**Product:** a hand-guided coordinate measuring machine with a touch-trigger probe.

**Who needs it, and why**
- Machine shops that check housings, castings and fixtures in small batches. Height gauges are too slow, and a motorised machine costs too much.

**Measuring**
- Range: 700 mm across, 1,000 mm deep, 550 mm high.
- Length error: at most 5 + 5L/1000 µm (L in mm), tested to ISO 10360-2. Readout steps of 1 µm or finer.
- Workpieces up to 800 kg, 800 mm wide and 550 mm high, on a surface no more than 800 mm above the floor.

**Handling**
- One hand moves the probe at up to 300 mm/s with no more than 25 N.
- The operator can hold any axis still, then creep it over at least 8 mm and settle within 0.01 mm.
- If power or air fails, nothing may drop.
- An axis that runs into its end at 300 mm/s must stop without harm to its accuracy.

**Site**
- Floor space 1.5 × 2.2 m, ceiling 3.1 m, machine mass up to 1,800 kg.
- Measuring room at 20 ± 1 °C, with some workshop dust.

**Must fit**
- M8 workpiece clamps; probe heads with a 14 mm shank, up to 0.5 kg; M2 styli.
- Mains 100–240 V by IEC C14; shop air by G1/4, at least 0.5 MPa and up to 50 L/min; computer by 9-pin serial port.

**Business**
- 150 machines a year.
- A mid-priced product: cost matters, but after accuracy.
- The maker is an instrument firm with turning, milling, gear cutting, grinding, lapping, sheet-metal, welding, painting and assembly shops. Foundries, forges, extruders, plastics and rubber moulders, stone lappers, electronics assemblers and catalogue suppliers work for it.

## Design

**What the hand may push**

The 25 N limit decides the layout. Reaching 300 mm/s in 2 s takes 0.15 N per kilogram. A moving table would ask for 800 × 0.15 = 120 N for the workpiece alone, so the work stands still and the probe's frame moves. I estimate that frame at 99 kg, which needs 15 N.

A one-sided arm would leave the table open. But carriage and ram weigh about 285 N, and at the far end of the range they hang 805 mm beyond the column. With the beam I need anyway (I ≈ 50 × 10⁶ mm⁴, aluminium), that end sags 285 × 805³ / (3 × 69,000 × 50 × 10⁶) = 14 µm. A leg under the far end cuts the sag to under 2 µm at mid-span. So it is a moving bridge: column on the left, leg on the right, 905 mm between them and 816 mm from table to beam.

**A table that must stay flat under 800 kg**

The table is bought lapped granite, 1,100 × 1,720 × 200 mm. At 250 mm it would weigh some 310 kg more and take the machine from about 1,500 kg right up to its limit. It rests on three screws, so the stand can sag without bending the stone. The right-hand screw carries up to 15 kN at the middle of an 80 × 80 × 6 mm tube. With legs only near its ends, 1,340 mm apart, the tube would bear that with about 160 MPa at the screw hole, against 235 MPa, but it would sag by up to 15,000 × 1,340³ / (48 × 210,000 × 1.54 × 10⁶) = 2.3 mm. So a fifth leg stands right under the screw.

Three points have a price. An 800 kg load centred near the front or rear edge, or over a right-hand corner, tips the table. Two more screws stand 1 mm below the stone on the right to catch it. As the fifth leg keeps the tube from sagging, these two can stand almost touching the stone; their gap has to be worked out, and the axes tested with the stone leaning on them. The model that follows still has the 1 mm and can't be released with it.

**Steering on one side only**

Twenty-five air pads carry the three axes. Their film is 5 to 10 µm thick, so hand force isn't lost in friction. Guiding the bridge on both sides would fail: rail and leg are 1,165 mm apart, and aluminium outgrows granite there by 20 µm per degree, twice the film. One granite rail, 55 mm wide, therefore steers. Two of the foot's pads and the leg's one ride on the table's top.

Two opposed pairs of pads grip the rail, 400 mm apart. A 25 N push at the far end acts 1.02 m from the rail and puts 25 × 1.02 / 0.4 = 64 N on a pad. Disc springs behind one pad of each pair preload it with 325 N, so it doesn't lift.

**Beam and ram**

A solid granite beam of 1,204 × 130 × 248 mm would weigh 113 kg, more than everything that now moves. The beam is a two-cell 6063 extrusion, ground, hard-anodised and lapped on its guide faces. The ram is a 70 mm square extrusion, 1,000 mm long, made the same way. Its two guides sit 216 mm apart. At the lowest position its end hangs 739 mm below the lower one, and 1 N sideways bends it about 2.5 µm. That is why careful points are taken with the axes held and the fine feed turned.

**Carrying the ram without a weight**

A counterweight would add another 6 kg to every move. Instead a 20 mm cylinder inside the ram rises round a fixed piston on a 6 mm rod. The ram's 61 N on 286 mm² needs 0.21 MPa, and a 0.5 kg probe raises that to 0.23 MPa. The piston has gap seals, so it adds no stick. Its rod hangs on a wire and follows the ram instead of guiding it.

**Holding, then creeping**

Each axis has a clamp on an 8 mm rod, closed by a spring and opened by air. On X and Y, 175 N of spring holds about 105 N. Air on the 28 mm piston gives 246 N to open it. The ram's clamp has 365 N and V seats. It holds about 440 N dry and 145 N if oil reaches the rod, against 66 N of ram and probe. A pressure switch cuts the valves below 0.35 MPa, so the clamps close while the pads still float.

With the clamp shut, a knob turns an M6 × 0.5 screw over ±5 mm. A settling step of 0.01 mm is 7° of knob, or 2.3 mm at its 36 mm rim. A spring of 33 to 69 N keeps the thread on one flank. At 20% efficiency that asks for 69 × 0.5 / (2π × 0.2) ≈ 27 N mm, an easy finger load.

**Ends of travel**

Hydraulic dampers stop Y in 40 mm and X in 20 mm. For the bridge, ½ × 99 × 0.3² / 0.04 = 111 N. The light ram meets polyurethane buffers.

**Processes for 150 a year**

- Column and carriage are sand-cast A356, aged, and milled only at their seats. Die-casting tools wouldn't pay. The castings have 1.2° of draft.
- Foot, leg, leg head, beam and ram are constant sections, so each is an extrusion sawn to length.
- The carriage covers are up to 1.3 m tall. They are vacuum-formed ABS with 3° of draft, as injection tools of that size are out of reach.
- Panels and casing are laser-cut, folded steel. Small precise pieces are milled or turned.

Granite, glass scales, read heads, sapphire jets, dampers, ball slides, valves and probe head are bought.

**Air, cables and counting**

The 58 jets of 0.08 mm pass about 0.24 L/min each, 14 L/min in all. The counterbalance's gaps are estimated to take nearly as much again. One hose and one 7.5 mm trunk cable reach the bridge through a drag chain, and a second chain behind the beam leads to the carriage. Both bend at 30.5 mm, so the trunk is a cable rated for four diameters. The read heads step by 0.5 µm.

**Building and servicing it**

The stand is welded and set on its four corner feet, and the fifth foot is turned down until it bears. The granite is lowered and levelled, then the bridge, carriage and ram go on. Foot, column and beam are bolted up and reamed together for their dowels, as are carriage, guides and back plate. With air on, the pads' ball studs set the axes square. They end in hexagons for a spanner or socket; the leg's is behind a small cover. The X and Z knobs come off before the front shell.

**Check against the brief**

- Range: met in reach, 705 × 1,005 × 605 mm for 700 × 1,000 × 550, though the last 40 mm of Y and 20 mm of X at each end press on the dampers. Missed for free movement, which has 665 × 925 mm: before release the buyer must accept slow probing in these strips, or travel must grow to 740 × 1,080 mm, with a larger stone and a longer beam. The model still has the shorter travel and the present stone and beam.
- Length error: not shown; bending of stone and beam and the effect of temperature have to be added up against 5 + 5L/1000 µm, then tested to ISO 10360-2.
- Readout: met; 0.5 µm, limit 1 µm.
- Workpiece size: met for 800 mm wide and 550 mm high; 905 mm between column and leg, or 821 mm with the reference spheres' posts left in, and the raised stylus clears 610 mm.
- Workpiece mass: 800 kg doesn't tip the table near the middle, but the stone's bending under it has to be worked out; missed with 800 kg centred near the front or rear edge or over a right-hand corner, until the gap of the two catching screws is settled.
- Table height: met; 700 mm, limit 800 mm.
- Hand force: about 15 N plus chain drag, to be tested; missed on the dampers, where 300 mm/s takes some 111 N on Y, unless the travel grows.
- Hold and creep: 10 mm of travel for the 8 asked, met; settling within 0.01 mm to be tested.
- Power or air failure: holding force met by calculation, at least 145 N against 66 N; how far the ram sinks before its clamp closes is to be tested.
- End stops: to be tested, the ram's above all.
- Space: met; 1,345 × 1,925 mm and 2,780 mm high, within 1,500 × 2,200 and 3,100.
- Mass: met as an estimate; 1,500 kg, limit 1,800 kg.
- Air: about 25 L/min; to be tested.
- Interfaces: met; M8 inserts, a 14 mm socket, 0.5 kg balanced at 0.23 MPa, M2 styli, a C14 inlet with a 100–240 V supply, a G1/4 air unit set to 0.4 MPa and a 9-pin port.
- Cost: not costed; parts and hours have to be priced before release.

Weak spots still open: both tracks on the table's top and the beam's front and top are open to dust and must be wiped; the buyer has to be asked whether wiping will do, or they need covers. A spare column or guide has to be dowelled anew. There is no temperature sensor: glass and steel part by about 3.5 µm per metre at 1 °C, most of the length allowance, and aluminium work needs correcting in the computer. Either sensors for scales and workpiece are added, or the buyer must agree to measure and enter both temperatures.

design.py (build123d, millimetres) builds the pieces and their assembly, and ends with product, the parts list, where each made piece names the folder of its shop programs. Its other words: bodies: what moves as one, the first standing still; joins: how the copies of a body hold; joints: a tree, each at 0 in the pose drawn; stops: copies that meet at the end of a range; couples: gears, screws, belts and cables; followers: pushed along until they touch; springs: their two ends; cables: drawn only; order: each copy with the way it comes from, and how far; show: about six seconds of the product at work; carries: the load of its use; yearly: how many are made in a year; spec: the ratings, loads, sizes and flows of such a product; drives: what moves each axis; tools: tool points with their payload; tolerances: datums, sizes and fits that matter, by piece. Part 1 of 6:

FILE: design.py
import math
from collections import defaultdict, namedtuple
from contextlib import contextmanager
from functools import cache

from build123d import *


# Pieces that occur once are built round the origin of their link; the others round their own axis.
RIGHT, LEFT, BACK, FRONT, UP, DOWN = (1, 0, 0), (-1, 0, 0), (0, 1, 0), (0, -1, 0), (0, 0, 1), (0, 0, -1)

# ---- Axes and links
TABLE_H = 700  # floor to the table's top
BRIDGE_Y = 1180  # table's front edge to the beam's middle
BEAM_Z = 816  # table's top to the beam's underside
CARRIAGE_X = 78
RAM_Y = -185  # beam's middle to the ram's axis
RAM_Z = -330  # beam's underside to the ram's end
Y_RANGE, X_RANGE, Z_RANGE = (-745, 260), (-434, 271), (-315, 290)
TABLE = Pos(0, 0, TABLE_H)
BRIDGE = TABLE * Pos(0, BRIDGE_Y, 0)
CARRIAGE = BRIDGE * Pos(CARRIAGE_X, 0, BEAM_Z)
RAM = CARRIAGE * Pos(0, RAM_Y, RAM_Z)

# ---- Granite
TABLE_W, TABLE_L = 1100, 1720
TABLE_T = 200
LEDGE_X, LEDGE_Z = (-700, -TABLE_W / 2), -88
RAIL_X, RAIL_Y = (LEDGE_X[0], -645), (120, 1645)
RAIL_GROOVE, RAIL_GROOVE_Z = 10, (-72, -61)
RAIL_MID = sum(RAIL_X) / 2
RAIL_BOLT_Y = (200, 660, 1120, 1580)
INSERT_D, INSERT_L, INSERT_SINK = 16, 40, 0.5
INSERT_ROW, INSERT_PITCH = 175, (350, 270)
POST_AT = {"Master post": (-383, 600), "Slim post": (-416, 510)}
INSERTS = [(INSERT_PITCH[0] * i, INSERT_ROW + INSERT_PITCH[1] * row) for row in range(5) for i in ((-0.5, 0.5) if row % 2 else (-1, 0, 1))]
INSERTS += [(-418, 36), (-386, 36), (422, 200), (422, 287), (-112, 827), (-112, 897), *POST_AT.values()]
POST_H = {"Master post": 160, "Slim post": 167}
SPHERE_D = {"Master post": 20, "Slim post": 25}
SPHERE_STEM = 12

# ---- Stand and panels
TUBE, TUBE_WALL, TUBE_R = 80, 6, 9
STAND_X, STAND_Y = (-480, 330), (190, 1530)
STAND_LEG_Z = (70, 340)
TIE_Y = (380, 1340)  # 22% in from the granite's ends
CROSS_W, CROSS_H, CROSS_WALL, CROSS_Z = 40, 70, 3, 220
NUT_PLATE, NUT_PLATE_T = 64, 20
SUPPORTS = [(STAND_X[0], TIE_Y[0]), (STAND_X[0], TIE_Y[1]), (STAND_X[1], TABLE_L / 2)]
ANTI_TIP, ANTI_TIP_GAP = [(STAND_X[1], y) for y in TIE_Y], 1
FEET = [(x, y) for x in STAND_X for y in STAND_Y] + SUPPORTS[2:]  # the fifth is under the right-hand support screw
SUPPORT_PLATE_T, SUPPORT_SEAT = 14, 4.5
PANEL_T, PANEL_R, PANEL_CORNER = 1.5, 1.5, 20
PANEL_X, PANEL_Y, PANEL_FOOT = (-772, 554), (-70, 1772), 12
PANEL_STEP = (-525, 540)
OPENING_HALF, OPENING_Z, SPLAY = 330, 510, (54, 106)
PANEL_LIP = 22
STAY_X, STAY_Z, LONG_SPACER_L = (-400, 0, 400), -45, 50  # they back the front panel where the operator leans on it
PANEL_POST_W, PANEL_POST_T, PANEL_POST_Z = 60, 6, (60, 480)
PANEL_SEAM = (STAND_Y[0] - (TUBE + CROSS_W) / 2, STAND_Y[1] + (TUBE + CROSS_W) / 2)
PANEL_SCREW_Z, PANEL_SCREW_IN = (90, 450), 16
SIDE_TOP = {"left": PANEL_STEP[1], "right": TABLE_H - TABLE_T - 4}

# ---- Guideway casing
CASING_X, CASING_Y, CASING_Z = (-772, -634), (-82, 1802), (-144, 108)
CASING_LIP_Z, CASING_CHEEK = 46, 152
TROUGH_T, Y_TROUGH_Y, Y_TROUGH_Z = 2, (20, 1700), -140
CASING_SCREW_Y, CASING_SCREW_Z = (60, 460, 860, 1260, 1660), -126
TROUGH_SCREW_Y, TROUGH_SCREW_Z = (100, 860, 1620), -102
TROUGH_SLOT = 10  # the middle screw places the trough, and the outer two stand in slots
BLOCK_X, BLOCK_Z, BLOCK_LIP = (LEDGE_X[0], -552), (-115, -63), 50
BUFFER_D, BUFFER_L = 15, 20
Y_BUFFER = (-622, -70)
DAMPER_D, DAMPER_ROD, DAMPER_HEAD = 10, 4, (8, 2)
DAMPERS = {"Y": (40, 90), "X": (20, 50)}  # stroke and case; from 0.3 m/s they stop the bridge with 115 N and the carriage with 70 N
STRIP_T = 1

# ---- Air bearings
FILM = 0.01
PAD_L, PAD_T, PAD_BACK_T = 75, 13, 4
GALLERY_W, GALLERY_Z, GROOVE_W = 3, 3, 0.1  # groove and jet holes hold little air, so that the film damps and the pad doesn't hammer
JET_D, JET_SIZE, JET_WAY = 0.08, (2, 1), 0.4  # a pierced sapphire, and the hole from it to the face
Pad = namedtuple("Pad", "width ring jets back")
PADS = {  # the jets feed a ring groove, which holds the pressure over all the face within it; loads at 0.4 MPa on films of 0.010 and 0.005
    "Carrying pad": Pad(50, (58, 34), [(x, y) for x in (-18, 18) for y in (-17, 17)], "Pad back"),  # 260 and 720 N; the leg puts 465 N on it at most
    "Guide pad": Pad(50, (50, 24), [(0, -12), (0, 12)], "Pad back"),  # 210 and 540 N
    "Narrow pad": Pad(32, (56, 14), [(-13, -7), (13, 7)], "Narrow pad back"),  # 110 and 320 N
}
PAD_SEAT_D, PAD_INLET_Z, BALL_SEAT_D = 7, 5, 10
KEEPER_X, KEEPER_D, KEEPER_L, KEEPER_HOLE = (-18, 18), 4, 20, 4.5  # two loose shoulder screws keep a pad on its ball, and from turning
BALL_R, STUD_D, STUD_PITCH, STUD_END, STUD_FLATS, STUD_HEXAGON = 4, 12, 1, 24, 8, 6
BALL_Z = PAD_T - PAD_SEAT_D / 2 + BALL_R * math.sqrt(2)  # the ball lies in a 90 degree cone
PAD_ROOM, WALL = 15, 16  # from a guide face to the wall that carries the stud, and that wall
SOCKET_ROOM = 46  # round a sunk locknut and its keepers
DISC_Z = (2.4, 4.65)

# ---- Scales and read heads
SCALE_T, SCALE_GAP = 3.2, 0.8
READER_L, READER_W, READER_H, SHIM_T = 44, 16, 27, 1
READER_HOLES, STRAP_HOLES, STRAP_T = (-15, 15), (47, 67), 2
X_READER_U, Y_READER_Y, Z_READER_Z, Z_SCALE_Y = -118, -30, 247, 30

# ---- Bridge
FOOT_Y, FOOT_Z = (-300, 200), (PAD_ROOM, PAD_ROOM + WALL)
INNER_X = -456  # the column's face toward the table
TONGUE_X, TONGUE_Z = (RAIL_X[1] + PAD_ROOM, RAIL_X[1] + PAD_ROOM + WALL), -78
YOKE_X, YOKE_Z = (RAIL_X[0] - PAD_ROOM - WALL, RAIL_X[0] - PAD_ROOM), -62
Y_PAD_Y, Y_PAD_X, Y_PAD_Z = (-250, 150), -503, -30
FOOT_CAP_T, FOOT_CAP_X = 2, -556
Y_CATCH_Y, Y_CATCH_T = (-120, 60), 6
FOOT_BOLTS = [(x, y) for x in (-546, -480) for y in (-180, -50, 80)]
DOWELS = {"Column dowel": (8, 24), "Leg dowel": (5, 40), "Carriage dowel": (5, 20)}  # ISO 2338 m6 in H7
FOOT_DOWELS = [(-513, y) for y in (-160, 60)]
COLUMN_KNEE, COLUMN_TOP_Y, COLUMN_NOSE = (-668, 112), -148, (-72, 828)
COLUMN_TOP_X, COLUMN_WALL, COLUMN_FLANGE, COLUMN_FLANGE_X = -622, 9, 16, -566
COLUMN_RIB_Z, COLUMN_RIB_X, COLUMN_BOSS = (330, 570), -550, 10
CAST_DRAFT = math.tan(math.radians(1.2))
POD_X, POD_Y, POD_Z = -565, -306, 174
SWITCH_X, LAMP_X, SWITCH_Z = -523, -494, (179, 209, 239)
COVER_T, COVER_SCREW_Z = 2, (200, 480, 760)
BEAM_X, BEAM_W, BEAM_H = (-640, 564), 130, 248
BEAM_WALL, BEAM_FLOOR, BEAM_ROOF = 7, 12, 10
RECESS_Z = (96, 151)
RECESS = READER_H + SCALE_GAP + SCALE_T + STRAP_T - PAD_ROOM
NAME_PLATE_X = (262, 562)
LEG_AT, LEG_W, LEG_D, LEG_WALL, LEG_R = (492, 7), 86, 136, 4, 8
LEG_PORTS = [(x, y) for x in (-27, 27) for y in (-37, 37)]
LEG_DOWELS = [(x, -50) for x in (-36, 36)]
LEG_WINDOW, LEG_COVER, LEG_COVER_T, LEG_COVER_SCREWS = (50, 45), (88, 52), 1.5, [(y, 26) for y in (-37, 37)]  # a spanner's way to the stud that levels the beam
LEG_HEAD_T, LEG_CHEEK, LEG_CHEEK_Z = 20, 27, (-136, -190)
BEAM_BOLTS = [(x, LEG_AT[1] + y) for x in (-596, -486) for y in (-37, 37)] + [(LEG_AT[0] + x, LEG_AT[1] + y) for x, y in LEG_PORTS]
COLUMN_DOWELS = [(x, LEG_AT[1]) for x in (-596, -486)]
AIR_HOLE_X = (-540, LEG_AT[0])
END_PLATE_T, BEAM_COVER_Y = 3, 154
X_TROUGH_X, X_TROUGH_Y, X_TROUGH_Z = (-452, 558), (108, BEAM_COVER_Y - COVER_T), -53
X_BLOCK_T, X_CATCH_HALF, X_CATCH_Z, X_BUFFER = 14, 65, (-PAD_ROOM - WALL, -1), (45, -12)
X_BLOCK_X = [CARRIAGE_X + end + side * (X_CATCH_HALF + BUFFER_L + X_BLOCK_T / 2) for end, side in zip(X_RANGE, (-1, 1))]
CHAIN_W, CHAIN_H, CHAIN_SPAN, CHAIN_TAB, CHAIN_HOLES = 32, 15, 76, 28, (8, 20)
CHAIN_LANE, SADDLE_X, SADDLE_Y, SADDLE_HOLES = 7, -60, 1680, (-14, 14)
TRUNK_D = 7.5  # 26 fine-stranded cores in a screened chain cable that is rated for a moving radius of 4 diameters
Y_CHAIN = (660, 505, 915)  # fixed end, bend, moving end
X_CHAIN = (0, 255, CARRIAGE_X + 14)

# ---- Carriage
PLATE_Y = (-BEAM_W / 2 - PAD_ROOM - WALL, -BEAM_W / 2 - PAD_ROOM)
DECK_Z, DECK_SEAT = (BEAM_H + 14, BEAM_H + 36), BEAM_H + PAD_ROOM + WALL
CARRIAGE_HALF, X_PAD_U, X_PAD_Z, X_PAD_Y = 150, 110, (48, 200), LEG_AT[1]
X_PADS = [(-X_PAD_U, X_PAD_Z[1]), (X_PAD_U, X_PAD_Z[1]), (0, X_PAD_Z[0])]
DECK_BOLTS = [(u, BEAM_H + 25) for u in (-130, -72, -25, 25, 72, 130)]
DECK_DOWELS = [(u, BEAM_H + 25) for u in (-110, 110)]
DECK_WAYS = [(u, y) for u in (-52, 52) for y in (-71, X_PAD_Y, 71)]
PLATE_WAY = (-58, -5)
GUIDE_Z, GUIDE_H, GUIDE_EAR, GUIDE_BOLT = (94, 310), 50, 80, (73, 17)
NARROW_PAD_U = 18
MAST, MAST_WALL, MAST_R, MAST_Y, MAST_TIES = 60, 3, 5, -35, ((-19, -19), (19, 19))
TOP_PLATE_T, SPACER_L = 8, 16

# ---- Carriage covers
SHELL_T, SHELL_BLEND, SHELL_DRAFT = 3.2, 4, math.tan(math.radians(3))
SHELL_SPLIT, SHELL_GAP, SHELL_Z = -82, 0.8, (-59, 1264)
TOWER_HALF, TOWER_Y, TOWER_BOW, TOWER_SHOULDER, TOWER_EDGE = 92, (-302, 55), 150, 22, 14
CHIN = (22, 17)
WING_HALF, WING_Y, WING_Z, EAVE_Z, ROOF_SLOPE = 191, (-120, 112 + SHELL_T), 139, 311, 0.49
KNOB_POD_X, KNOB_POD_Y, KNOB_POD_Z = 195, -215, 56
HOOD_Z = BEAM_H + 6
FLOOR_Z, FLOOR_T = -56, 2

# ---- Ram, counterbalance and probe
RAM_W, RAM_L, RAM_EDGE, RAM_LEAD_IN = 70, 1000, 1, 2.5
RAM_WALL, RAM_PORT, RAM_HEAD_T = 4, 26, 22
RAM_BUFFER_U, RAM_BUFFER_Y = -14, RAM_W / 2 + PAD_ROOM + WALL / 2
TOP_PLATE_Z = RAM_Z + RAM_L + RAM_HEAD_T + Z_RANGE[1] + BUFFER_L + SPACER_L
CYLINDER_D, CYLINDER_WALL, CYLINDER_L, CYLINDER_SOCKET = 20, 1, 665, 20
CYLINDER_HEAD_T, PISTON_L, PISTON_ROD_D, PISTON_ROD_L = 26, 24, 6, 725
PISTON_Z = RAM_Z + RAM_L + Z_RANGE[0] - 30  # the piston's top
HANGER_U, HANGER_H, HANGER_T = (-26, 26), 120, 5  # the piston's rod hangs on a wire, so that it follows the ram and doesn't guide it
REGULATOR_AT, REGULATOR_HOLES, FINGER_HOLE = (157, -154), (-32, 32), 44  # in the knob's pod, to be set from below
ADAPTER_W, ADAPTER_H, THUMB_Z = 74, 58, -48
PROBE_SHANK = 14  # Renishaw probe shank 14
PROBE_SOCKET_Z = -32
PROBE_D, PROBE_SWIVEL_Z, PROBE_PIVOT_Z, PROBE_MODULE_L, STYLUS_L = 44, -88, -115, 33, 18

# ---- Fine feeds and clamps
# In a feed's frame the screw lies along y, the rod toward +x and the clamp's cylinder along +z.
ROD_D, ROD_PLAY, CLAMP_PLAY, ROD_AT = 8, 0.05, 0.3, (80, -12)  # an open clamp has more play than its feed nut, so it can't cock on the rod
FEED_TRAVEL, FEED_PITCH, FEED_NUT_L, FEED_NUT_T, FEED_FLANGE = 5, 0.5, 22, 9, 5
SLIDE_X, SLIDE_BLOCK, SLIDE_RAIL = (-23, -13), (40, 20, 8), (50, 9, 6.5)  # miniature ball slide, size 9 long; length, width, height
SLIDE_BLOCK_HOLES, SLIDE_RAIL_HOLES, SLIDE_BACK = [(y, z) for y in (-8, 8) for z in (-7.5, 7.5)], (-10, 10), -34
FEED_SPRING = {"wire": 1.3, "outer": 11.3, "active_coils": 8, "free_length": 36, "fitted_length": 22}  # 33 to 69 N keep thread and bearings on one flank
FEED_SPRING_X, STOP_WASHER = 16, (3.2, 9, 0.8)
RETAINER_T, RETAINER_SCREWS = 1.5, [(-9, -7), (9, 7)]
CHEEK_Y, CHEEK_T, BEARING = (17, 35), 22, (6, 15, 5)
MITRE_Y, MITRE_BACK, MITRE_TEETH, MITRE_MODULE = 61, 20, 20, 1
SCREW_END = {"Feed screw": 53, "Y feed screw": 66}
SHANK_D, BUSH_D, BUSH_L, BUSH_SPAN = 5, 8, 12, 26
GEAR_BLOCK_X, GEAR_BLOCK_HOLES = 24, (42, 66)
LEAF_T, LEAF_W, LEAF_X, LEAF_HOLE_Y = 0.5, 20, (20, 56), 5
CLAMP_Z, CLAMP_FLOOR, CLAMP_LIFT, STEM_D, SPRING_L = (-12, 35.5), 6.5, 0.5, 14, 19
CLAMP_CAP_T, GASKET_T, GASKET_SQUEEZED, CORD = 3, 0.5, 0.4, 2
Clamp = namedtuple("Clamp", "width bore screw spring")
CLAMP_SIZES = {  # the rods run dry, never oiled; pinched from both sides, they are held with about 0.6 of the spring's force
    "Clamp": Clamp(36, 28, 13.5, {"wire": 2.5, "outer": 24, "active_coils": 3, "free_length": 32, "fitted_length": SPRING_L}),  # 175 N
    "Ram clamp": Clamp(48, 40, 19, {"wire": 3.5, "outer": 32, "active_coils": 2, "free_length": 30, "fitted_length": SPRING_L}),  # 365 N
}
VEE_ANGLE, VEE_PLAY = 60, 0.8  # two V seats double the ram clamp's grip: 440 N dry, 145 N if oil gets there; the ram weighs 61 N
RAM_LUG_X, RAM_LUG_Y = (-47, -33), 13
KNOB_D, KNOB_L, KNOB_HUB = 36, 16, (18, 18)
KNOB_SHAFT_L = {"X": 87, "Z": 56.5}  # from the gears' apex to the shaft's end
KNOB_SEAT, SHANK_FLAT = 8, 2
Y_FEED_AT, X_FEED_AT, Z_FEED_AT = (-600, -233, 140), (60, -120, -27), (-22, -254.5, -24)
Y_ROD = (Y_FEED_AT[0] + ROD_AT[1], Y_FEED_AT[2] - ROD_AT[0])
X_ROD = (X_FEED_AT[1] + ROD_AT[0], X_FEED_AT[2] - ROD_AT[1])
Z_ROD_FLAT = 2.5
Z_ROD = (Z_FEED_AT[0] + LEAF_X[1], Z_FEED_AT[1] - FEED_NUT_T / 2 - LEAF_T - Z_ROD_FLAT)
ROD_POST_D, ROD_POST_Y = 16, (75, 1745)
ROD_L = {"X": X_BLOCK_X[1] - X_BLOCK_X[0] + X_BLOCK_T, "Y": ROD_POST_Y[1] - ROD_POST_Y[0] + ROD_POST_D, "Z": 1078}

# ---- Air and electrics
BOARD_T, STANDOFF_L = 1.6, 8
COUNTER, JUNCTION, BOARD_HOLE_IN = (160, 110), (116, 56), 5
COUNTER_PLUGS = {"trunk": (-48, 43), "pressure": (-16, 44), "supply": (68, 22), "serial": (55, -44)}
JUNCTION_PLUGS = {"in": (-23, 18), "out": (23, 18), "probe": (48, 4), "balance": (40, -20)}
JUNCTION_PLUGS |= {f"{axis} {kind}": (x, y) for axis, x in zip("XYZ", (-38, -12, 14)) for kind, y in (("head", 4), ("switch", -8), ("valve", -20))}
MANIFOLD_PORTS = {"Column manifold": 8, "Mast manifold": 10, "Plate manifold": 11}
MANIFOLD_HOLES, MANIFOLD_T, VALVE_HOLES, VALVE_T = (-58, 58), 14, (-12, 12), 10
COLUMN_BOARD, COLUMN_MANIFOLD, COLUMN_VALVE = (60, 450), (-20, 200), (-160, 250)
MAST_BOARD_Z, MAST_VALVE_Z, MAST_MANIFOLD_Z, PLATE_MANIFOLD_Z = 500, 520, 400, 200
CLIP_AT, CLIP_LANE, CLIP_REACH = (18, 700), 6, 10
BOX_X, BOX_Z, BOX_DEPTH, BOX_FOOT = (-330, 110), (230, 430), 60, 20
COUNTER_AT, SUPPLY_AT, INLET_AT, PORT_AT = (-215, 345), (0, 370), (20, 275), (-160, 258)
EARTH_AT = [(70, 265), (90, 265)]  # one stud for the mains, one for the supply
SUPPLY_HOLES, AIR_UNIT_AT, AIR_UNIT_HOLES, HOSE_AT = (-40, 40), (-560, 400), (-75, 75), (-715, 400)


# ================================================================ Features

PITCH = {2: 0.4, 3: 0.5, 4: 0.7, 5: 0.8, 6: 1, 8: 1.25, 10: 1.5}
CLEARANCE = {3: 3.4, 4: 4.5, 5: 5.5, 6: 6.6, 8: 9, 10: 11}
CLINCH = {3: (4.2, 6.3, 1.5), 4: (5.4, 7.9, 2)}  # self-clinching nuts: hole, body, height
PILOT = {5: 3.4, 8: 5.5}  # for dowels
LEAD_IN = 0.3
EDGE_BREAK = 0.3  # brushed round the panels and covers that are too large to tumble, on both faces
Bore = namedtuple("Bore", "kind d depth at way through pitch", defaults=(0,))


def on(at, way, x=None):
    """A place whose z axis points along way."""
    return Plane(at, x_dir=x, z_dir=way).location


def drilled(d, depth, way, places, through=True):
    return [Bore("drill", d, depth, at, way, through) for at in places]


def clearance(size, depth, way, places):
    return drilled(CLEARANCE[size], depth, way, places)


def clinched(size, depth, way, places):
    return drilled(CLINCH[size][0], depth, way, places)


def reamed(d, depth, way, places, through=True):
    return [Bore("ream", d, depth, at, way, through) for at in places]


def tapped(size, depth, way, places, through=False, pitch=None):
    return [Bore("tap", size, depth, at, way, through, pitch or PITCH[size]) for at in places]


def counterbored(d, depth, way, places):
    return [Bore("flat", d, depth, at, way, False) for at in places]


def countersunk(d, way, places):
    return [Bore("sink", d, d / 2, at, way, False) for at in places]


def drill_depth(hole):
    """How far the drill's full diameter goes: past a blind thread or reamed seat by the run-out of tap or reamer."""
    return hole.depth + (0 if hole.through else {"tap": 2.5 * hole.pitch, "ream": 1}.get(hole.kind, 0))


def drill_size(hole):
    return round(20 * (hole.d - {"tap": hole.pitch, "ream": 0.2}.get(hole.kind, 0))) / 20


def bore(holes):
    """Cuts a list of holes into the part that is being built; blind ones end in the drill's point."""
    cutters = []
    for hole in holes:
        r, core, end = hole.d / 2, drill_size(hole) / 2, drill_depth(hole)
        if hole.kind == "sink":
            side = [(r + 0.2, -0.2), (0, r)]
        elif hole.through or hole.kind in ("flat", "seat"):
            end += 0.5 * hole.through
            side = [(r, -0.5), (r, end), (0, end)]
        else:
            wide = hole.depth if hole.kind == "tap" else end
            side = [(r, -0.5), (r, wide), (core, wide), (core, end), (0, end + 0.6 * core)]
        if hole.kind in ("ream", "seat"):
            side[:1] = [(r + LEAD_IN + 0.1, -0.1), (r, LEAD_IN)]
        cutters.append(Plane(hole.at, z_dir=hole.way) * Solid.revolve(Plane.XZ * outline([(0, side[0][1]), *side]), 360, Axis.Z))
    add(cutters, mode=Mode.SUBTRACT)


def threads(holes):
    """The tapped holes of a list, as the product lists them."""
    return [thread(False, h.d, h.pitch, h.at, Vector(h.at) + Vector(h.way) * h.depth) for h in holes if h.kind == "tap"]


def thread(male, d, pitch, start, end):
    ends = [(0, 0, p) if isinstance(p, (int, float)) else tuple(p) for p in (start, end)]
    return {"male": male, "d": d, "pitch": pitch, "from": ends[0], "to": ends[1]}


def outline(corners):
    """A sketch through corners (u, v), or (u, v, radius) where one is rounded."""
    corners = [c for c, before in zip(corners, corners[-1:] + corners[:-1]) if math.dist(c[:2], before[:2]) > 1e-6]
    points, turns = [Vector(*c[:2]) for c in corners], []
    for k, (corner, p) in enumerate(zip(corners, points)):
        back, on = (points[k - 1] - p).normalized(), (points[(k + 1) % len(points)] - p).normalized()
        radius, half = corner[2] if len(corner) > 2 else 0, math.radians(back.get_angle(on)) / 2
        if radius:
            leg = radius / math.tan(half)
            turns.append((p + back * leg, p + (back + on).normalized() * (radius / math.sin(half) - radius), p + on * leg))
        else:
            turns.append((p,))
    edges = []
    for turn, following in zip(turns, turns[1:] + turns[:1]):
        if len(turn) == 3:
            edges.append(Edge.make_three_point_arc(*turn))
        if (following[0] - turn[-1]).length > 1e-6:
            edges.append(Edge.make_line(turn[-1], following[0]))
    return Face(Wire(edges))


def rect(u, v, radius=0):
    return [(u[0], v[0], radius), (u[1], v[0], radius), (u[1], v[1], radius), (u[0], v[1], radius)]


def span(length, middle=0):
    return middle - length / 2, middle + length / 2


def both_sides(right):
    """An outline from its right half, which runs upward."""
    return [*right, *((-c[0], *c[1:]) for c in reversed(right))]


def inset(corners, by, closed=True):
    """Corners moved to the left of their direction, with the radii following."""
    points, moved = [Vector(*c[:2]) for c in corners], []
    for k, (corner, p) in enumerate(zip(corners, points)):
        into, out = (p - points[k - 1]).normalized(), (points[(k + 1) % len(points)] - p).normalized()
        if not closed:
            into, out = out if k == 0 else into, into if k == len(points) - 1 else out
        q = p + Vector(0, 0, 1).cross(into + out) * (by / (1 + into.dot(out)))
        radius = corner[2] - by * math.copysign(1, into.cross(out).Z) if len(corner) > 2 and corner[2] else 0
        moved.append((q.X, q.Y, radius))
    return moved


def strip(path, thickness):
    """The section of bent sheet that lies to the left of a path; a corner's third number is its inside radius."""
    face = [path[0]]
    for a, b, c in zip(path, path[1:], path[2:]):
        left = (b[0] - a[0]) * (c[1] - b[1]) > (b[1] - a[1]) * (c[0] - b[0])
        face.append((b[0], b[1], b[2] + thickness * left))
    face.append(path[-1])
    return face + inset(face, thickness, closed=False)[::-1]


def sketch(axis, at, corners):
    """An outline on the plane square to an axis: (y, z) for X, (x, z) for Y, (x, y) for Z."""
    return {"X": Plane.YZ.offset(at), "Y": Plane.XZ.offset(-at), "Z": Plane.XY.offset(at)}[axis] * outline(corners)


def prism(axis, between, corners, mode=Mode.ADD):
    extrude(sketch(axis, between[0], corners), amount=between[1] - between[0], dir={"X": RIGHT, "Y": BACK, "Z": UP}[axis], mode=mode)


def block(x, y, z, mode=Mode.ADD):
    prism("Z", z, rect(x, y), mode)


def turned(profile, mode=Mode.ADD, at=Plane.XY):
    """Revolves corners (radius, z) about the z axis of a plane."""
    revolve(at * (Plane.XZ * outline(profile)), Axis(at.origin, at.z_dir), mode=mode)


def peg(d, length, at=(0, 0, 0), way=UP, mode=Mode.ADD):
    with Locations(Plane(at, z_dir=way)):
        Cylinder(d / 2, length, align=(Align.CENTER, Align.CENTER, Align.MIN), mode=mode)


def six_corners(flats):
    corner = flats / math.sqrt(3)
    return [(corner * math.cos(k * math.pi / 3), corner * math.sin(k * math.pi / 3)) for k in range(6)]


def hexagon(flats, between, mode=Mode.ADD):
    prism("Z", between, six_corners(flats), mode)


def flange(start, end, way, height, thickness, radius):
    """Folds a flange toward `way` from an edge of a sheet's outer face. It stands out along (end - start) x way."""
    edge, out = Vector(end) - Vector(start), radius + thickness
    section = [(0, 0), (thickness, 0), (thickness, radius, radius), (height, radius), (height, out), (0, out, out)]
    extrude(Plane(start, x_dir=way, z_dir=edge) * outline(section), amount=edge.length, dir=edge.normalized())


def break_edges(sheet, thickness, size):
    """Bevels the outline of the sheet that is being built, on both faces; with size 0 it stays as the laser leaves it."""
    if not size:
        return
    narrow = [face for face in sheet.faces() if face.area < thickness * face.outer_wire().length / 2]
    cut = [face for face in narrow if any(abs(edge.length - thickness) < 1e-4 for edge in face.edges())]
    skin = {edge: face for face in sheet.faces() if face not in cut for edge in face.edges()}
    bevels = []
    for face, edge in ((face, edge) for face in cut for edge in face.edges() if edge in skin):
        corner = edge.position_at(0)
        out, up = (side.normal_at(corner) * size for side in (face, skin[edge]))
        wedge = Face(Wire.make_polygon([corner + out - 2 * up, corner + out + up, corner + up - 2 * out]))
        if edge.geom_type == GeomType.LINE:
            bevels.append(Solid.extrude(wedge, edge.position_at(1) - corner))
        else:
            axis = Axis(edge.arc_center, (corner - edge.arc_center).cross(edge.tangent_at(0)))
            bevels.append(Solid.revolve(wedge, math.degrees(edge.length / edge.radius), axis))
    add(bevels, mode=Mode.SUBTRACT)


def box_section(width, height, wall, radius):
    outside = rect(span(width), span(height), radius)
    return outside, inset(outside, wall)


def hollow(axis, between, outside, *voids):
    prism(axis, between, outside)
    for void in voids:
        prism(axis, between, void, Mode.SUBTRACT)


def ported(width, depth, wall, radius, port, boss):
    """The void of an extruded tube with a screw boss in each corner."""
    u, v, bu, bv = width / 2 - wall, depth / 2 - wall, port[0] - boss, port[1] - boss
    return both_sides([(bu, -v, radius), (bu, -bv, boss), (u, -bv, radius), (u, bv, radius), (bu, bv, boss), (bu, v, radius)])


def board_holes(size):
    return [(i * (size[0] / 2 - BOARD_HOLE_IN), j * (size[1] / 2 - BOARD_HOLE_IN)) for i in (-1, 1) for j in (-1, 1)]


def pad_holes(nut_at, inward, along, depth=WALL):
    """The fine thread for a pad's stud, and the holes in which its keepers hang."""
    keepers = [tuple(Vector(nut_at) + Vector(along) * x) for x in KEEPER_X]
    return tapped(STUD_D, depth, inward, [nut_at], True, STUD_PITCH) + drilled(KEEPER_HOLE, depth, inward, keepers)


def dowelled(dowel, depth, way, places, through=True):
    return reamed(DOWELS[dowel][0], depth, way, places, through)


def piloted(dowel, depth, way, places):
    """Pilot holes for dowels that are reamed from the far side, each with the lead-in for pressing its pin."""
    d = DOWELS[dowel][0]
    return drilled(PILOT[d], depth, way, places) + countersunk(d + 2 * LEAD_IN, way, places)


def damper_holes(axis, way, places, sunk=0):
    """The chamfer of a damper's case seats in the drill's cone."""
    return drilled(DAMPER_D + 0.1, DAMPERS[axis][1] + sunk - 0.3, way, places, False)


# ================================================================ Granite and reference spheres

BLOCK_END = (BRIDGE_Y + FOOT_Y[0] - FOOT_CAP_T + Y_RANGE[0] - BUFFER_L, BRIDGE_Y + FOOT_Y[1] + FOOT_CAP_T + Y_RANGE[1] + BUFFER_L)
BLOCK_BOLTS = [[(x, y) for x in (-665, -585)] for y in (35, TABLE_L - 35)]
STAY_SINK = LONG_SPACER_L + BUFFER_L + PANEL_Y[0] + PANEL_T
GRANITE_HOLES = (
    counterbored(INSERT_D + 0.2, INSERT_L + INSERT_SINK, DOWN, [(x, y, 0) for x, y in INSERTS])
    + tapped(8, 20, DOWN, [(x, y, LEDGE_Z) for x, y in sum(BLOCK_BOLTS, []) + [(RAIL_MID, y) for y in RAIL_BOLT_Y]])
    + tapped(5, 14, RIGHT, [(LEDGE_X[0], y, TROUGH_SCREW_Z) for y in TROUGH_SCREW_Y])
    + counterbored(12, STAY_SINK, BACK, [(x, 0, STAY_Z) for x in STAY_X]) + tapped(4, 10, BACK, [(x, STAY_SINK, STAY_Z) for x in STAY_X])
)


def make_granite_table():
    with BuildPart() as part:
        half = TABLE_W / 2
        prism("Y", (0, TABLE_L), [(LEDGE_X[0], -TABLE_T), (half, -TABLE_T), (half, 0), (-half, 0), (-half, LEDGE_Z), (LEDGE_X[0], LEDGE_Z)])
        chamfer(part.edges().group_by(Axis.Z)[-1], 2)
        bore(GRANITE_HOLES)
    return part.part


RAIL_COUNTERBORE = 32


def make_granite_rail():
    with BuildPart() as part:
        block(RAIL_X, RAIL_Y, (LEDGE_Z, 0))
        block((RAIL_X[0], RAIL_X[0] + RAIL_GROOVE), RAIL_Y, RAIL_GROOVE_Z, Mode.SUBTRACT)
        bolts = [(RAIL_MID, y, 0) for y in RAIL_BOLT_Y]
        bore(clearance(8, -LEDGE_Z, DOWN, bolts) + counterbored(15, RAIL_COUNTERBORE, DOWN, bolts))
    return part.part


INSERT_PROFILE = [(0, -INSERT_L), (7, -INSERT_L), (INSERT_D / 2, 1 - INSERT_L), (INSERT_D / 2, -0.3), (7.7, 0), (0, 0)]
INSERT_HOLES = tapped(8, 20, DOWN, [(0, 0, 0)])  # M8 x 1.25 for workpiece clamps
INSERT_GROOVES = [(7, -22, -19), (7, -32, -29)]  # they key the adhesive


def grooves(rings):
    for radius, z0, z1 in rings:
        turned(rect((radius, radius + 10), (z0, z1)), Mode.SUBTRACT)


def make_table_insert():
    with BuildPart() as part:
        turned(INSERT_PROFILE)
        grooves(INSERT_GROOVES)
        bore(INSERT_HOLES)
    return part.part


POST_STUD, POST_RELIEF = 16, (3.1, -3, 0)
POST_SIDE = {
    "Master post": [(10.5, 0), (11, 0.5), (11, 146), (5.5, 160)],
    "Slim post": [(8.5, 0), (9, 0.5), (9, 5), (5, 9), (5, 142), (9, 146), (9, 158), (5.5, 167)],
}


def post_profile(name):
    return [(0, -POST_STUD), (3.2, -POST_STUD), (4, 0.8 - POST_STUD), (4, 0), *POST_SIDE[name], (0, POST_H[name])]


def post_holes(name):
    return tapped(6, 10, DOWN, [(0, 0, POST_H[name])])


def sphere_post(name):
    with BuildPart() as part:
        turned(post_profile(name))
        turned(rect((POST_RELIEF[0], 5), POST_RELIEF[1:]), Mode.SUBTRACT)
        bore(post_holes(name))
    return part.part


def make_master_post():
    return sphere_post("Master post")


def make_slim_post():
    return sphere_post("Slim post")


def make_reference_sphere(d):
    with BuildPart() as part:
        turned([(0, -8), (3, -8), (3, 0), (5, 0), (5, 2), (2.5, SPHERE_STEM + 2), (0, SPHERE_STEM + 2)])
        with Locations((0, 0, SPHERE_STEM + d / 2)):
            Sphere(d / 2)
    return part.part


# ================================================================ Stand

STAND_TUBE = box_section(TUBE, TUBE, TUBE_WALL, TUBE_R)
CROSS_TUBE = box_section(CROSS_W, CROSS_H, CROSS_WALL, 2 * CROSS_WALL)
STAND_LEG_L = STAND_LEG_Z[1] - STAND_LEG_Z[0]
STAND_RAIL_L = STAND_Y[1] - STAND_Y[0] + TUBE + 40
STAND_TIE_L = STAND_X[1] - STAND_X[0] - TUBE
PANEL_INSIDE = (PANEL_X[0] + PANEL_T, PANEL_X[1] - PANEL_T)
CROSS_L = PANEL_INSIDE[1] - PANEL_INSIDE[0] - 2 * PANEL_POST_T
STAND_RAIL_HOLES = drilled(22, TUBE_WALL, DOWN, [(0, y - TABLE_L / 2, TUBE / 2) for y in (*TIE_Y, TABLE_L / 2)])
VENT = 5  # welded tubes are vented


def stand_vent(height):
    return drilled(VENT, TUBE_WALL, UP, [(0, 0, -height / 2)])


def make_stand_leg():
    with BuildPart() as part:
        hollow("Z", span(STAND_LEG_L), *STAND_TUBE)
    return part.part


def make_stand_rail():
    with BuildPart() as part:
        hollow("Y", span(STAND_RAIL_L), *STAND_TUBE)
        bore(STAND_RAIL_HOLES)
    return part.part


def make_stand_tie():
    with BuildPart() as part:
        hollow("X", span(STAND_TIE_L), *STAND_TUBE)
        bore(stand_vent(TUBE))
    return part.part


def make_cross_rail():
    with BuildPart() as part:
        hollow("X", span(CROSS_L), *CROSS_TUBE)
        bore(stand_vent(CROSS_H))
    return part.part


NUT_PLATE_HOLES = tapped(20, NUT_PLATE_T, DOWN, [(0, 0, NUT_PLATE_T)], True, 1.5)
FOOT_PLATE = TUBE + 16


def nut_plate(side):
    with BuildPart() as part:
        prism("Z", (0, NUT_PLATE_T), rect(span(side), span(side), 6))
        bore(NUT_PLATE_HOLES)
    return part.part


def make_nut_plate():
    return nut_plate(NUT_PLATE)


def make_foot_plate():
    return nut_plate(FOOT_PLATE)


PANEL_POST_HOLES = tapped(5, PANEL_POST_T, LEFT, [(PANEL_POST_T / 2, s * PANEL_SCREW_IN, z) for s in (-1, 1) for z in PANEL_SCREW_Z], True)


def make_panel_post():
    with BuildPart() as part:
        prism("X", span(PANEL_POST_T), rect(span(PANEL_POST_W), PANEL_POST_Z, 4))
        bore(PANEL_POST_HOLES)
    return part.part


def make_levelling_foot():
    with BuildPart() as part:
        turned([(0, 0), (45, 0, 2), (45, 10, 3), (16, 22), (10, 22), (10, 100), (0, 100)])
        hexagon(24, (22, 32))
    return part.part


SUPPORT_BALL, SUPPORT_COLLAR, SUPPORT_L = 12, (-30, -14), 92
SUPPORT_RELIEF = (8.9, SUPPORT_COLLAR[0] - 4, SUPPORT_COLLAR[0])
SUPPORT_PROFILE = [
    (0, -SUPPORT_L), (8.8, -SUPPORT_L), (10, 1.2 - SUPPORT_L), (10, SUPPORT_COLLAR[0]), (14, SUPPORT_COLLAR[0]), (15, SUPPORT_COLLAR[0] + 1),
    (15, SUPPORT_COLLAR[1] - 1), (14, SUPPORT_COLLAR[1]), (SUPPORT_BALL, SUPPORT_COLLAR[1]), (SUPPORT_BALL, 0, SUPPORT_BALL), (0, 0),
]
SUPPORT_HOLES = drilled(8, 30, LEFT, [(15, 0, sum(SUPPORT_COLLAR) / 2)])  # for a tommy bar
SUPPORT_PLATE_PROFILE = [(0, -SUPPORT_PLATE_T), (29, -SUPPORT_PLATE_T), (35, -8), (35, 0), (0, 0)]
SUPPORT_CONE = SUPPORT_SEAT + SUPPORT_BALL * (math.sqrt(2) - 1)
SUPPORT_PLATE_HOLES = drilled(5, SUPPORT_PLATE_T, UP, [(0, 0, -SUPPORT_PLATE_T)]) + countersunk(2 * SUPPORT_CONE, UP, [(0, 0, -SUPPORT_PLATE_T)])


def make_support_screw():
    with BuildPart() as part:
        turned(SUPPORT_PROFILE)
        grooves([SUPPORT_RELIEF])
        bore(SUPPORT_HOLES)
    return part.part


def make_support_plate():
    with BuildPart() as part:
        turned(SUPPORT_PLATE_PROFILE)
        bore(SUPPORT_PLATE_HOLES)
    return part.part


# ================================================================ Panels

FOLD, LIP_END = PANEL_R + PANEL_T, PANEL_CORNER + PANEL_T + 2


def panel_screws(side, y):
    return [(PANEL_X[side], y, z) for z in PANEL_SCREW_Z]


def return_holes(y):
    return clearance(5, PANEL_T, RIGHT, panel_screws(0, y)) + clearance(5, PANEL_T, LEFT, panel_screws(1, y))


def make_front_panel(edge=EDGE_BREAK):
    (left, right), face, seam, (step_x, step_z) = PANEL_X, PANEL_Y[0], PANEL_SEAM[0] - 1, PANEL_STEP
    jamb, top = OPENING_HALF + 16, TABLE_H - FOLD
    with BuildPart() as part:
        prism("Z", (PANEL_FOOT, top), strip([(left, seam), (left, face, PANEL_CORNER), (right, face, PANEL_CORNER), (right, seam)], PANEL_T))
        block((left, step_x), (face, seam), (step_z - FOLD, top), Mode.SUBTRACT)
        block((0, right), (-4, seam), (SIDE_TOP["right"], top), Mode.SUBTRACT)
        block((-jamb, jamb), (face, seam), (PANEL_FOOT, OPENING_Z), Mode.SUBTRACT)
        for side in (-1, 1):
            splay = [(side * jamb, face), (side * OPENING_HALF, face, PANEL_CORNER), (side * (OPENING_HALF - SPLAY[0]), face + SPLAY[1])]
            prism("Z", (PANEL_FOOT, OPENING_Z - 2), strip(splay[::-side], PANEL_T))
            under_granite = on((side * (OPENING_HALF - SPLAY[0]), face + SPLAY[1], SIDE_TOP["right"]), UP, (side * SPLAY[0], -SPLAY[1], 0))
            extrude(under_granite * outline(rect((-1, 50), span(10))), amount=20, dir=UP, mode=Mode.SUBTRACT)
        flange((step_x, face, top), (right - LIP_END, face, top), BACK, PANEL_LIP, PANEL_T, PANEL_R)
        flange((left + LIP_END, face, step_z - FOLD), (step_x - 2, face, step_z - FOLD), BACK, PANEL_LIP, PANEL_T, PANEL_R)
        break_edges(part, PANEL_T, edge)
        bore(return_holes(PANEL_SEAM[0] - PANEL_SCREW_IN))
    return part.part


def side_panel(side, edge):
    x, inward, top = (PANEL_X[0], 1, SIDE_TOP["left"]) if side == "left" else (PANEL_X[1], -1, SIDE_TOP["right"])
    path = [(x + inward * PANEL_LIP, top), (x, top, PANEL_R), (x, PANEL_FOOT, PANEL_R), (x + inward * PANEL_LIP, PANEL_FOOT)]
    with BuildPart() as part:
        prism("Y", (PANEL_SEAM[0] + 1, PANEL_SEAM[1] - 1), strip(path[::inward], PANEL_T))
        break_edges(part, PANEL_T, edge)
        for y in (PANEL_SEAM[0] + PANEL_SCREW_IN, PANEL_SEAM[1] - PANEL_SCREW_IN):
            bore(clearance(5, PANEL_T, (inward, 0, 0), panel_screws(side == "right", y)))
    return part.part


def make_left_panel(edge=EDGE_BREAK):
    return side_panel("left", edge)


def make_right_panel(edge=EDGE_BREAK):
    return side_panel("right", edge)


def on_rear_panel(x, z):
    return x, PANEL_Y[1], z


PANEL_IN = PANEL_Y[1] - PANEL_T
INLET_CUTOUT, INLET_HOLES = (48, 28), (-29, 29)  # IEC C14 module
PORT_CUTOUT, PORT_HOLES, JACK_SLOT, JACK_THREAD = (20.5, 11.4), (-12.5, 12.5), 3.2, (2.85, 0.635)  # D-sub 9 mounted from behind, with 4-40 UNC jack posts
GROMMET_HOLE = 18
BOX_SCREWS = [(x, z) for x in (BOX_X[0] - BOX_FOOT / 2 - 1, BOX_X[1] + BOX_FOOT / 2 + 1) for z in (BOX_Z[0] + 30, BOX_Z[1] - 30)]
COUNTER_SCREWS = [(COUNTER_AT[0] + x, COUNTER_AT[1] + z) for x, z in board_holes(COUNTER)]
SUPPLY_SCREWS = [(SUPPLY_AT[0] + x, SUPPLY_AT[1]) for x in SUPPLY_HOLES]
AIR_UNIT_SCREWS = [(AIR_UNIT_AT[0] + x, AIR_UNIT_AT[1] + 40) for x in AIR_UNIT_HOLES]
INLET_SCREWS = [(INLET_AT[0] + x, INLET_AT[1]) for x in INLET_HOLES]
PORT_SCREWS = [(PORT_AT[0] + x, PORT_AT[1]) for x in PORT_HOLES]
REAR_PANEL_HOLES = (
    return_holes(PANEL_SEAM[1] + PANEL_SCREW_IN)
    + clinched(3, PANEL_T, FRONT, [on_rear_panel(*p) for p in INLET_SCREWS])
    + clearance(3, PANEL_T, FRONT, [on_rear_panel(*p) for p in COUNTER_SCREWS + SUPPLY_SCREWS + BOX_SCREWS])
    + clearance(5, PANEL_T, FRONT, [on_rear_panel(*p) for p in AIR_UNIT_SCREWS])
    + drilled(GROMMET_HOLE, PANEL_T, FRONT, [on_rear_panel(*HOSE_AT)])
    + drilled(4, PANEL_T, FRONT, [on_rear_panel(*p) for p in EARTH_AT])
)


def make_rear_panel(edge=EDGE_BREAK):
    (left, right), face, seam = PANEL_X, PANEL_Y[1], PANEL_SEAM[1] + 1
    top = SIDE_TOP["left"] - FOLD
    with BuildPart() as part:
        prism("Z", (PANEL_FOOT, top), strip([(right, seam), (right, face, PANEL_CORNER), (left, face, PANEL_CORNER), (left, seam)], PANEL_T))
        flange((right - LIP_END, face, top), (left + LIP_END, face, top), FRONT, PANEL_LIP, PANEL_T, PANEL_R)
        break_edges(part, PANEL_T, edge)
        for at, size in ((INLET_AT, INLET_CUTOUT), (PORT_AT, PORT_CUTOUT)):
            prism("Y", (PANEL_IN, face), rect(span(size[0], at[0]), span(size[1], at[1]), 1), Mode.SUBTRACT)
        slot = span(PORT_HOLES[1] - PORT_HOLES[0] + JACK_SLOT, PORT_AT[0]), span(JACK_SLOT, PORT_AT[1])
        prism("Y", (PANEL_IN, face), rect(*slot, JACK_SLOT / 2), Mode.SUBTRACT)
        bore(REAR_PANEL_HOLES)
    return part.part


BOX_Y = PANEL_IN - BOX_DEPTH
BOX_GROMMET = (COUNTER_AT[0] + COUNTER_PLUGS["trunk"][0] + 2, PANEL_IN - 38, BOX_Z[1])


def make_electronics_cover():
    (x0, x1), (z0, z1), t = BOX_X, (BOX_Z[0] + FOLD, BOX_Z[1] - FOLD), PANEL_T
    hat = [(x0 - BOX_FOOT, PANEL_IN - t), (x0, PANEL_IN - t, PANEL_R), (x0, BOX_Y, PANEL_R), (x1, BOX_Y, PANEL_R), (x1, PANEL_IN - t, PANEL_R), (x1 + BOX_FOOT, PANEL_IN - t)]
    with BuildPart() as part:
        prism("Z", (z0, z1), strip(hat, t))
        flange((x0 + 4, BOX_Y, z1), (x1 - 4, BOX_Y, z1), BACK, BOX_DEPTH - 1, t, PANEL_R)
        flange((x1 - 4, BOX_Y, z0), (x0 + 4, BOX_Y, z0), BACK, BOX_DEPTH - 1, t, PANEL_R)
        for k in range(12):
            prism("Y", (BOX_Y, BOX_Y + t), rect(span(4, SUPPLY_AT[0] - 55 + 10 * k), span(70, SUPPLY_AT[1]), 2), Mode.SUBTRACT)
        bore(clinched(3, t, BACK, [(x, PANEL_IN - t, z) for x, z in BOX_SCREWS]) + drilled(GROMMET_HOLE, t, DOWN, [BOX_GROMMET]))
    return part.part


# ================================================================ Guideway casing

CASING_R = 3
CASING_PATH = [(CASING_X[1], CASING_Z[0]), (CASING_X[1], CASING_Z[1], CASING_R), (CASING_X[0], CASING_Z[1], CASING_R), (CASING_X[0], CASING_Z[0])]
CASING_SCREWS = [(CASING_X[0], y, CASING_SCREW_Z) for y in CASING_SCREW_Y]


def make_casing(edge=EDGE_BREAK):
    with BuildPart() as part:
        prism("Y", CASING_Y, strip([(CASING_X[1], CASING_LIP_Z), *CASING_PATH[1:]], PANEL_T))
        break_edges(part, PANEL_T, edge)
        bore(clearance(4, PANEL_T, RIGHT, CASING_SCREWS))
    return part.part


def make_casing_cheek():
    """It closes the casing's inner side beyond the foot's travel, and is notched round the end block."""
    notch = -CASING_Y[0] - BLOCK_LIP - 2
    with BuildPart() as part:
        prism("X", span(PANEL_T), [(0, CASING_Z[0]), (notch, CASING_Z[0]), (notch, BLOCK_Z[1]), (CASING_CHEEK, BLOCK_Z[1]), (CASING_CHEEK, CASING_LIP_Z), (0, CASING_LIP_Z)])
    return part.part


def make_casing_cap(edge=EDGE_BREAK):
    with BuildPart() as part:
        prism("Y", (0, PANEL_T), inset([(*c[:2], CASING_R + PANEL_T if len(c) > 2 else 0) for c in CASING_PATH], PANEL_T, closed=False))
        break_edges(part, PANEL_T, edge)
    return part.part


Y_CHAIN_X = sum(YOKE_X) / 2

Y_TROUGH_HOLES = (
    clinched(4, TROUGH_T, RIGHT, [(x + PANEL_T, y, z) for x, y, z in CASING_SCREWS])
    + clearance(5, TROUGH_T, LEFT, [(LEDGE_X[0], TROUGH_SCREW_Y[1], TROUGH_SCREW_Z)])
    + clearance(3, TROUGH_T, UP, [(Y_CHAIN_X, Y_CHAIN[0] + s, Y_TROUGH_Z) for s in CHAIN_HOLES] + [(Y_CHAIN_X + s, SADDLE_Y, Y_TROUGH_Z) for s in SADDLE_HOLES])
)


def make_y_trough():
    x0, x1, z = CASING_X[0] + PANEL_T, LEDGE_X[0], Y_TROUGH_Z
    with BuildPart() as part:
        prism("Y", Y_TROUGH_Y, strip([(x0, z + 24), (x0, z, TROUGH_T), (x1, z, TROUGH_T), (x1, z + 48)], TROUGH_T))
        for y in TROUGH_SCREW_Y[::2]:
            prism("X", (x1 - TROUGH_T, x1), rect(span(TROUGH_SLOT, y), span(CLEARANCE[5], TROUGH_SCREW_Z), CLEARANCE[5] / 2), Mode.SUBTRACT)
        bore(Y_TROUGH_HOLES)
    return part.part


def end_block_outline(end):
    """Side view of the front (0) or rear (1) block, with its lip over the granite's end."""
    edge, out = ((0, -1), (TABLE_L, 1))[end]
    return [(BLOCK_END[end], LEDGE_Z), (edge, LEDGE_Z), (edge, BLOCK_Z[0]), (edge + out * BLOCK_LIP, BLOCK_Z[0]), (edge + out * BLOCK_LIP, BLOCK_Z[1]), (BLOCK_END[end], BLOCK_Z[1])]


def end_block_holes(end):
    bolts, seat = [(x, y, BLOCK_Z[1]) for x, y in BLOCK_BOLTS[end]], (LEDGE_Z, BLOCK_Z[0])[end]
    post = [(Y_ROD[0], ROD_POST_Y[end], seat)]
    return (
        clearance(8, BLOCK_Z[1] - LEDGE_Z, DOWN, bolts) + counterbored(15, 9, DOWN, bolts)
        + clearance(6, BLOCK_Z[1] - seat, UP, post) + counterbored(11, BLOCK_Z[1] - seat - 15, UP, post)
        + tapped(4, 12, (FRONT, BACK)[end], [(Y_BUFFER[0], BLOCK_END[end], Y_BUFFER[1])])
    )


def end_block(end):
    with BuildPart() as part:
        prism("X", BLOCK_X, end_block_outline(end))
        bore(end_block_holes(end))
    return part.part


def make_front_block():
    return end_block(0)


def make_rear_block():
    return end_block(1)


ROD_POST_ROD = Y_ROD[1] - BLOCK_Z[1]
ROD_POST_H = ROD_POST_ROD + 12
ROD_POST_PROFILE = [(0, 0), (7.5, 0), (ROD_POST_D / 2, 0.5), (ROD_POST_D / 2, ROD_POST_H - 1), (7, ROD_POST_H), (0, ROD_POST_H)]
ROD_POST_HOLES = (
    reamed(ROD_D + ROD_PLAY, ROD_POST_D, BACK, [(0, -ROD_POST_D / 2, ROD_POST_ROD)])
    + tapped(6, 14, UP, [(0, 0, 0)]) + tapped(5, 9, DOWN, [(0, 0, ROD_POST_H)], True)
)


def make_rod_post():
    with BuildPart() as part:
        turned(ROD_POST_PROFILE)
        bore(ROD_POST_HOLES)
    return part.part


def make_channel_strip():
    with BuildPart() as part:
        block((RAIL_X[1] + 1, LEDGE_X[1] - 1), (BLOCK_END[0] + 1, BLOCK_END[1] - 1), (LEDGE_Z, LEDGE_Z + STRIP_T))
    return part.part


# ================================================================ Air bearings

PAD_BODY_T = PAD_T - PAD_BACK_T
PAD_BACK_HOLES = drilled(BALL_SEAT_D + 0.1, PAD_BACK_T, DOWN, [(0, 0, PAD_T)]) + tapped(3, PAD_BACK_T, DOWN, [(x, 0, PAD_T) for x in KEEPER_X], True)
BALL_SEAT_PROFILE = [(0, 0), (BALL_SEAT_D / 2 - LEAD_IN, 0), (BALL_SEAT_D / 2, LEAD_IN), (BALL_SEAT_D / 2, PAD_BACK_T), (0, PAD_BACK_T)]
BALL_SEAT_HOLES = drilled(3.2, PAD_BACK_T, DOWN, [(0, 0, PAD_BACK_T)]) + countersunk(PAD_SEAT_D, DOWN, [(0, 0, PAD_BACK_T)])


def pad_outline(name):
    return rect(span(PAD_L), span(PADS[name].width), 4)


def pad_ring(name):
    return rect(*map(span, PADS[name].ring), 2)


def pad_bores(name):
    inlet, to_gallery = [(PAD_L / 2, 0, PAD_INLET_Z)], (PAD_L - PADS[name].ring[0] - GALLERY_W) / 2
    jets, (jewel, seat) = PADS[name].jets, JET_SIZE
    return (
        drilled(JET_WAY, GALLERY_Z - seat, UP, [(x, y, 0) for x, y in jets]) + counterbored(jewel + 0.05, seat, DOWN, [(x, y, GALLERY_Z) for x, y in jets])
        + counterbored(CLEARANCE[3], 1, DOWN, [(x, 0, PAD_BODY_T) for x in KEEPER_X])
        + drilled(2, to_gallery, LEFT, inlet) + tapped(3, 5, LEFT, inlet)
    )


def air_pad(name):
    """The bearing face is z = 0, ground flat within 0.002. A gallery in the back leads the air to the jets, and they feed the groove in the face."""
    ring = pad_ring(name)
    with BuildPart() as part:
        prism("Z", (0, PAD_BODY_T), pad_outline(name))
        gallery = sketch("Z", GALLERY_Z, inset(ring, -GALLERY_W / 2)) - sketch("Z", GALLERY_Z, inset(ring, GALLERY_W / 2))
        extrude(gallery, amount=PAD_T, dir=UP, mode=Mode.SUBTRACT)
        vee = [(ring[0][1] + across, GROOVE_W / 2 - abs(across)) for across in (-GROOVE_W, 0, GROOVE_W)]
        sweep(sketch("X", 0, vee), outline(ring).outer_wire(), mode=Mode.SUBTRACT)
        bore(pad_bores(name))
    return part.part


def make_carrying_pad():
    return air_pad("Carrying pad")


def make_guide_pad():
    return air_pad("Guide pad")


def make_narrow_pad():
    return air_pad("Narrow pad")


def back_of(name):
    with BuildPart() as part:
        prism("Z", (PAD_BODY_T, PAD_T), pad_outline(name))
        bore(PAD_BACK_HOLES)
    return part.part


def make_pad_back():
    return back_of("Guide pad")


def make_narrow_pad_back():
    return back_of("Narrow pad")


def make_ball_seat():
    with BuildPart() as part:
        turned(BALL_SEAT_PROFILE)
        bore(BALL_SEAT_HOLES)
    return part.part


BALL_TIP = [(0, -BALL_R), (BALL_R, -BALL_R, BALL_R)]
STUD_TIP = STUD_END + STUD_HEXAGON
STUD_TOP = [(STUD_D / 2, STUD_END - 0.8), (STUD_D / 2 - 0.8, STUD_END), (STUD_D / 2 - 0.8, STUD_TIP), (0, STUD_TIP)]
BALL_STUD_PROFILE = [*BALL_TIP, (BALL_R, 3), (5.2, 3), (STUD_D / 2, 3.8), *STUD_TOP]
SPRING_STUD_PROFILE = [(0, DISC_Z[1]), (5.2, DISC_Z[1]), (STUD_D / 2, DISC_Z[1] + 0.8), *STUD_TOP]
SPRING_STUD_HOLES = reamed(5, 10, UP, [(0, 0, DISC_Z[1])], False)
BALL_PIN_PROFILE = [*BALL_TIP, (BALL_R, 1), (5, 1), (5, DISC_Z[0]), (2.48, DISC_Z[0]), (2.48, 12), (2, 12.5), (0, 12.5)]


def spanner_flats():
    """A hexagon on a stud's end, so that it is set from the side where a wall faces it."""
    extrude(sketch("Z", STUD_END, rect(span(STUD_D), span(STUD_D))) - sketch("Z", STUD_END, six_corners(STUD_FLATS)), amount=STUD_HEXAGON, dir=UP, mode=Mode.SUBTRACT)


def make_ball_stud():
    with BuildPart() as part:
        turned(BALL_STUD_PROFILE)
        spanner_flats()
    return part.part


def make_spring_stud():
    with BuildPart() as part:
        turned(SPRING_STUD_PROFILE)
        bore(SPRING_STUD_HOLES)
        spanner_flats()
    return part.part


def make_ball_pin():
    with BuildPart() as part:
        turned(BALL_PIN_PROFILE)
    return part.part


def make_disc_springs():
    """Four discs 10 x 5.2 in series. Those of 0.5 are 3 long when free and press with 325 N; those of 0.4 are 2.8 long and press with 145 N."""
    pitch = (DISC_Z[1] - DISC_Z[0]) / 4
    z = [DISC_Z[0] + k * pitch for k in range(5)]
    with BuildPart() as part:
        turned([(2.6, z[0]), (5, z[0]), (5, z[2] - 0.1), (3, z[2]), (5, z[2] + 0.1), (5, z[4]), (2.6, z[4]),
                (2.6, z[3] + 0.1), (4.6, z[3]), (2.6, z[3] - 0.1), (2.6, z[1] + 0.1), (4.6, z[1]), (2.6, z[1] - 0.1)])
    return part.part


# ================================================================ Bridge: foot and column

FOOT_SECTION = [
    (YOKE_X[0], YOKE_Z), (YOKE_X[1], YOKE_Z), (YOKE_X[1], FOOT_Z[0], 1.5), (TONGUE_X[0], FOOT_Z[0], 1.5), (TONGUE_X[0], TONGUE_Z), (TONGUE_X[1], TONGUE_Z),
    (TONGUE_X[1], FOOT_Z[0], 1.5), (INNER_X, FOOT_Z[0]), (INNER_X, FOOT_Z[1]), (YOKE_X[0], FOOT_Z[1], 4),
]
FOOT_WINDOW = rect((YOKE_X[1] + 2, TONGUE_X[0] - 2), (Y_READER_Y - 50, Y_READER_Y + 30), 8)
FOOT_WAY = (-590, -50)
Y_POST_Y, Y_POST_Z = (26, 42), (-14, 24)
Y_POST_BOLTS = [(Y_FEED_AT[0] - z, Y_FEED_AT[1] - sum(Y_POST_Y) / 2) for z in (-9, 3)]
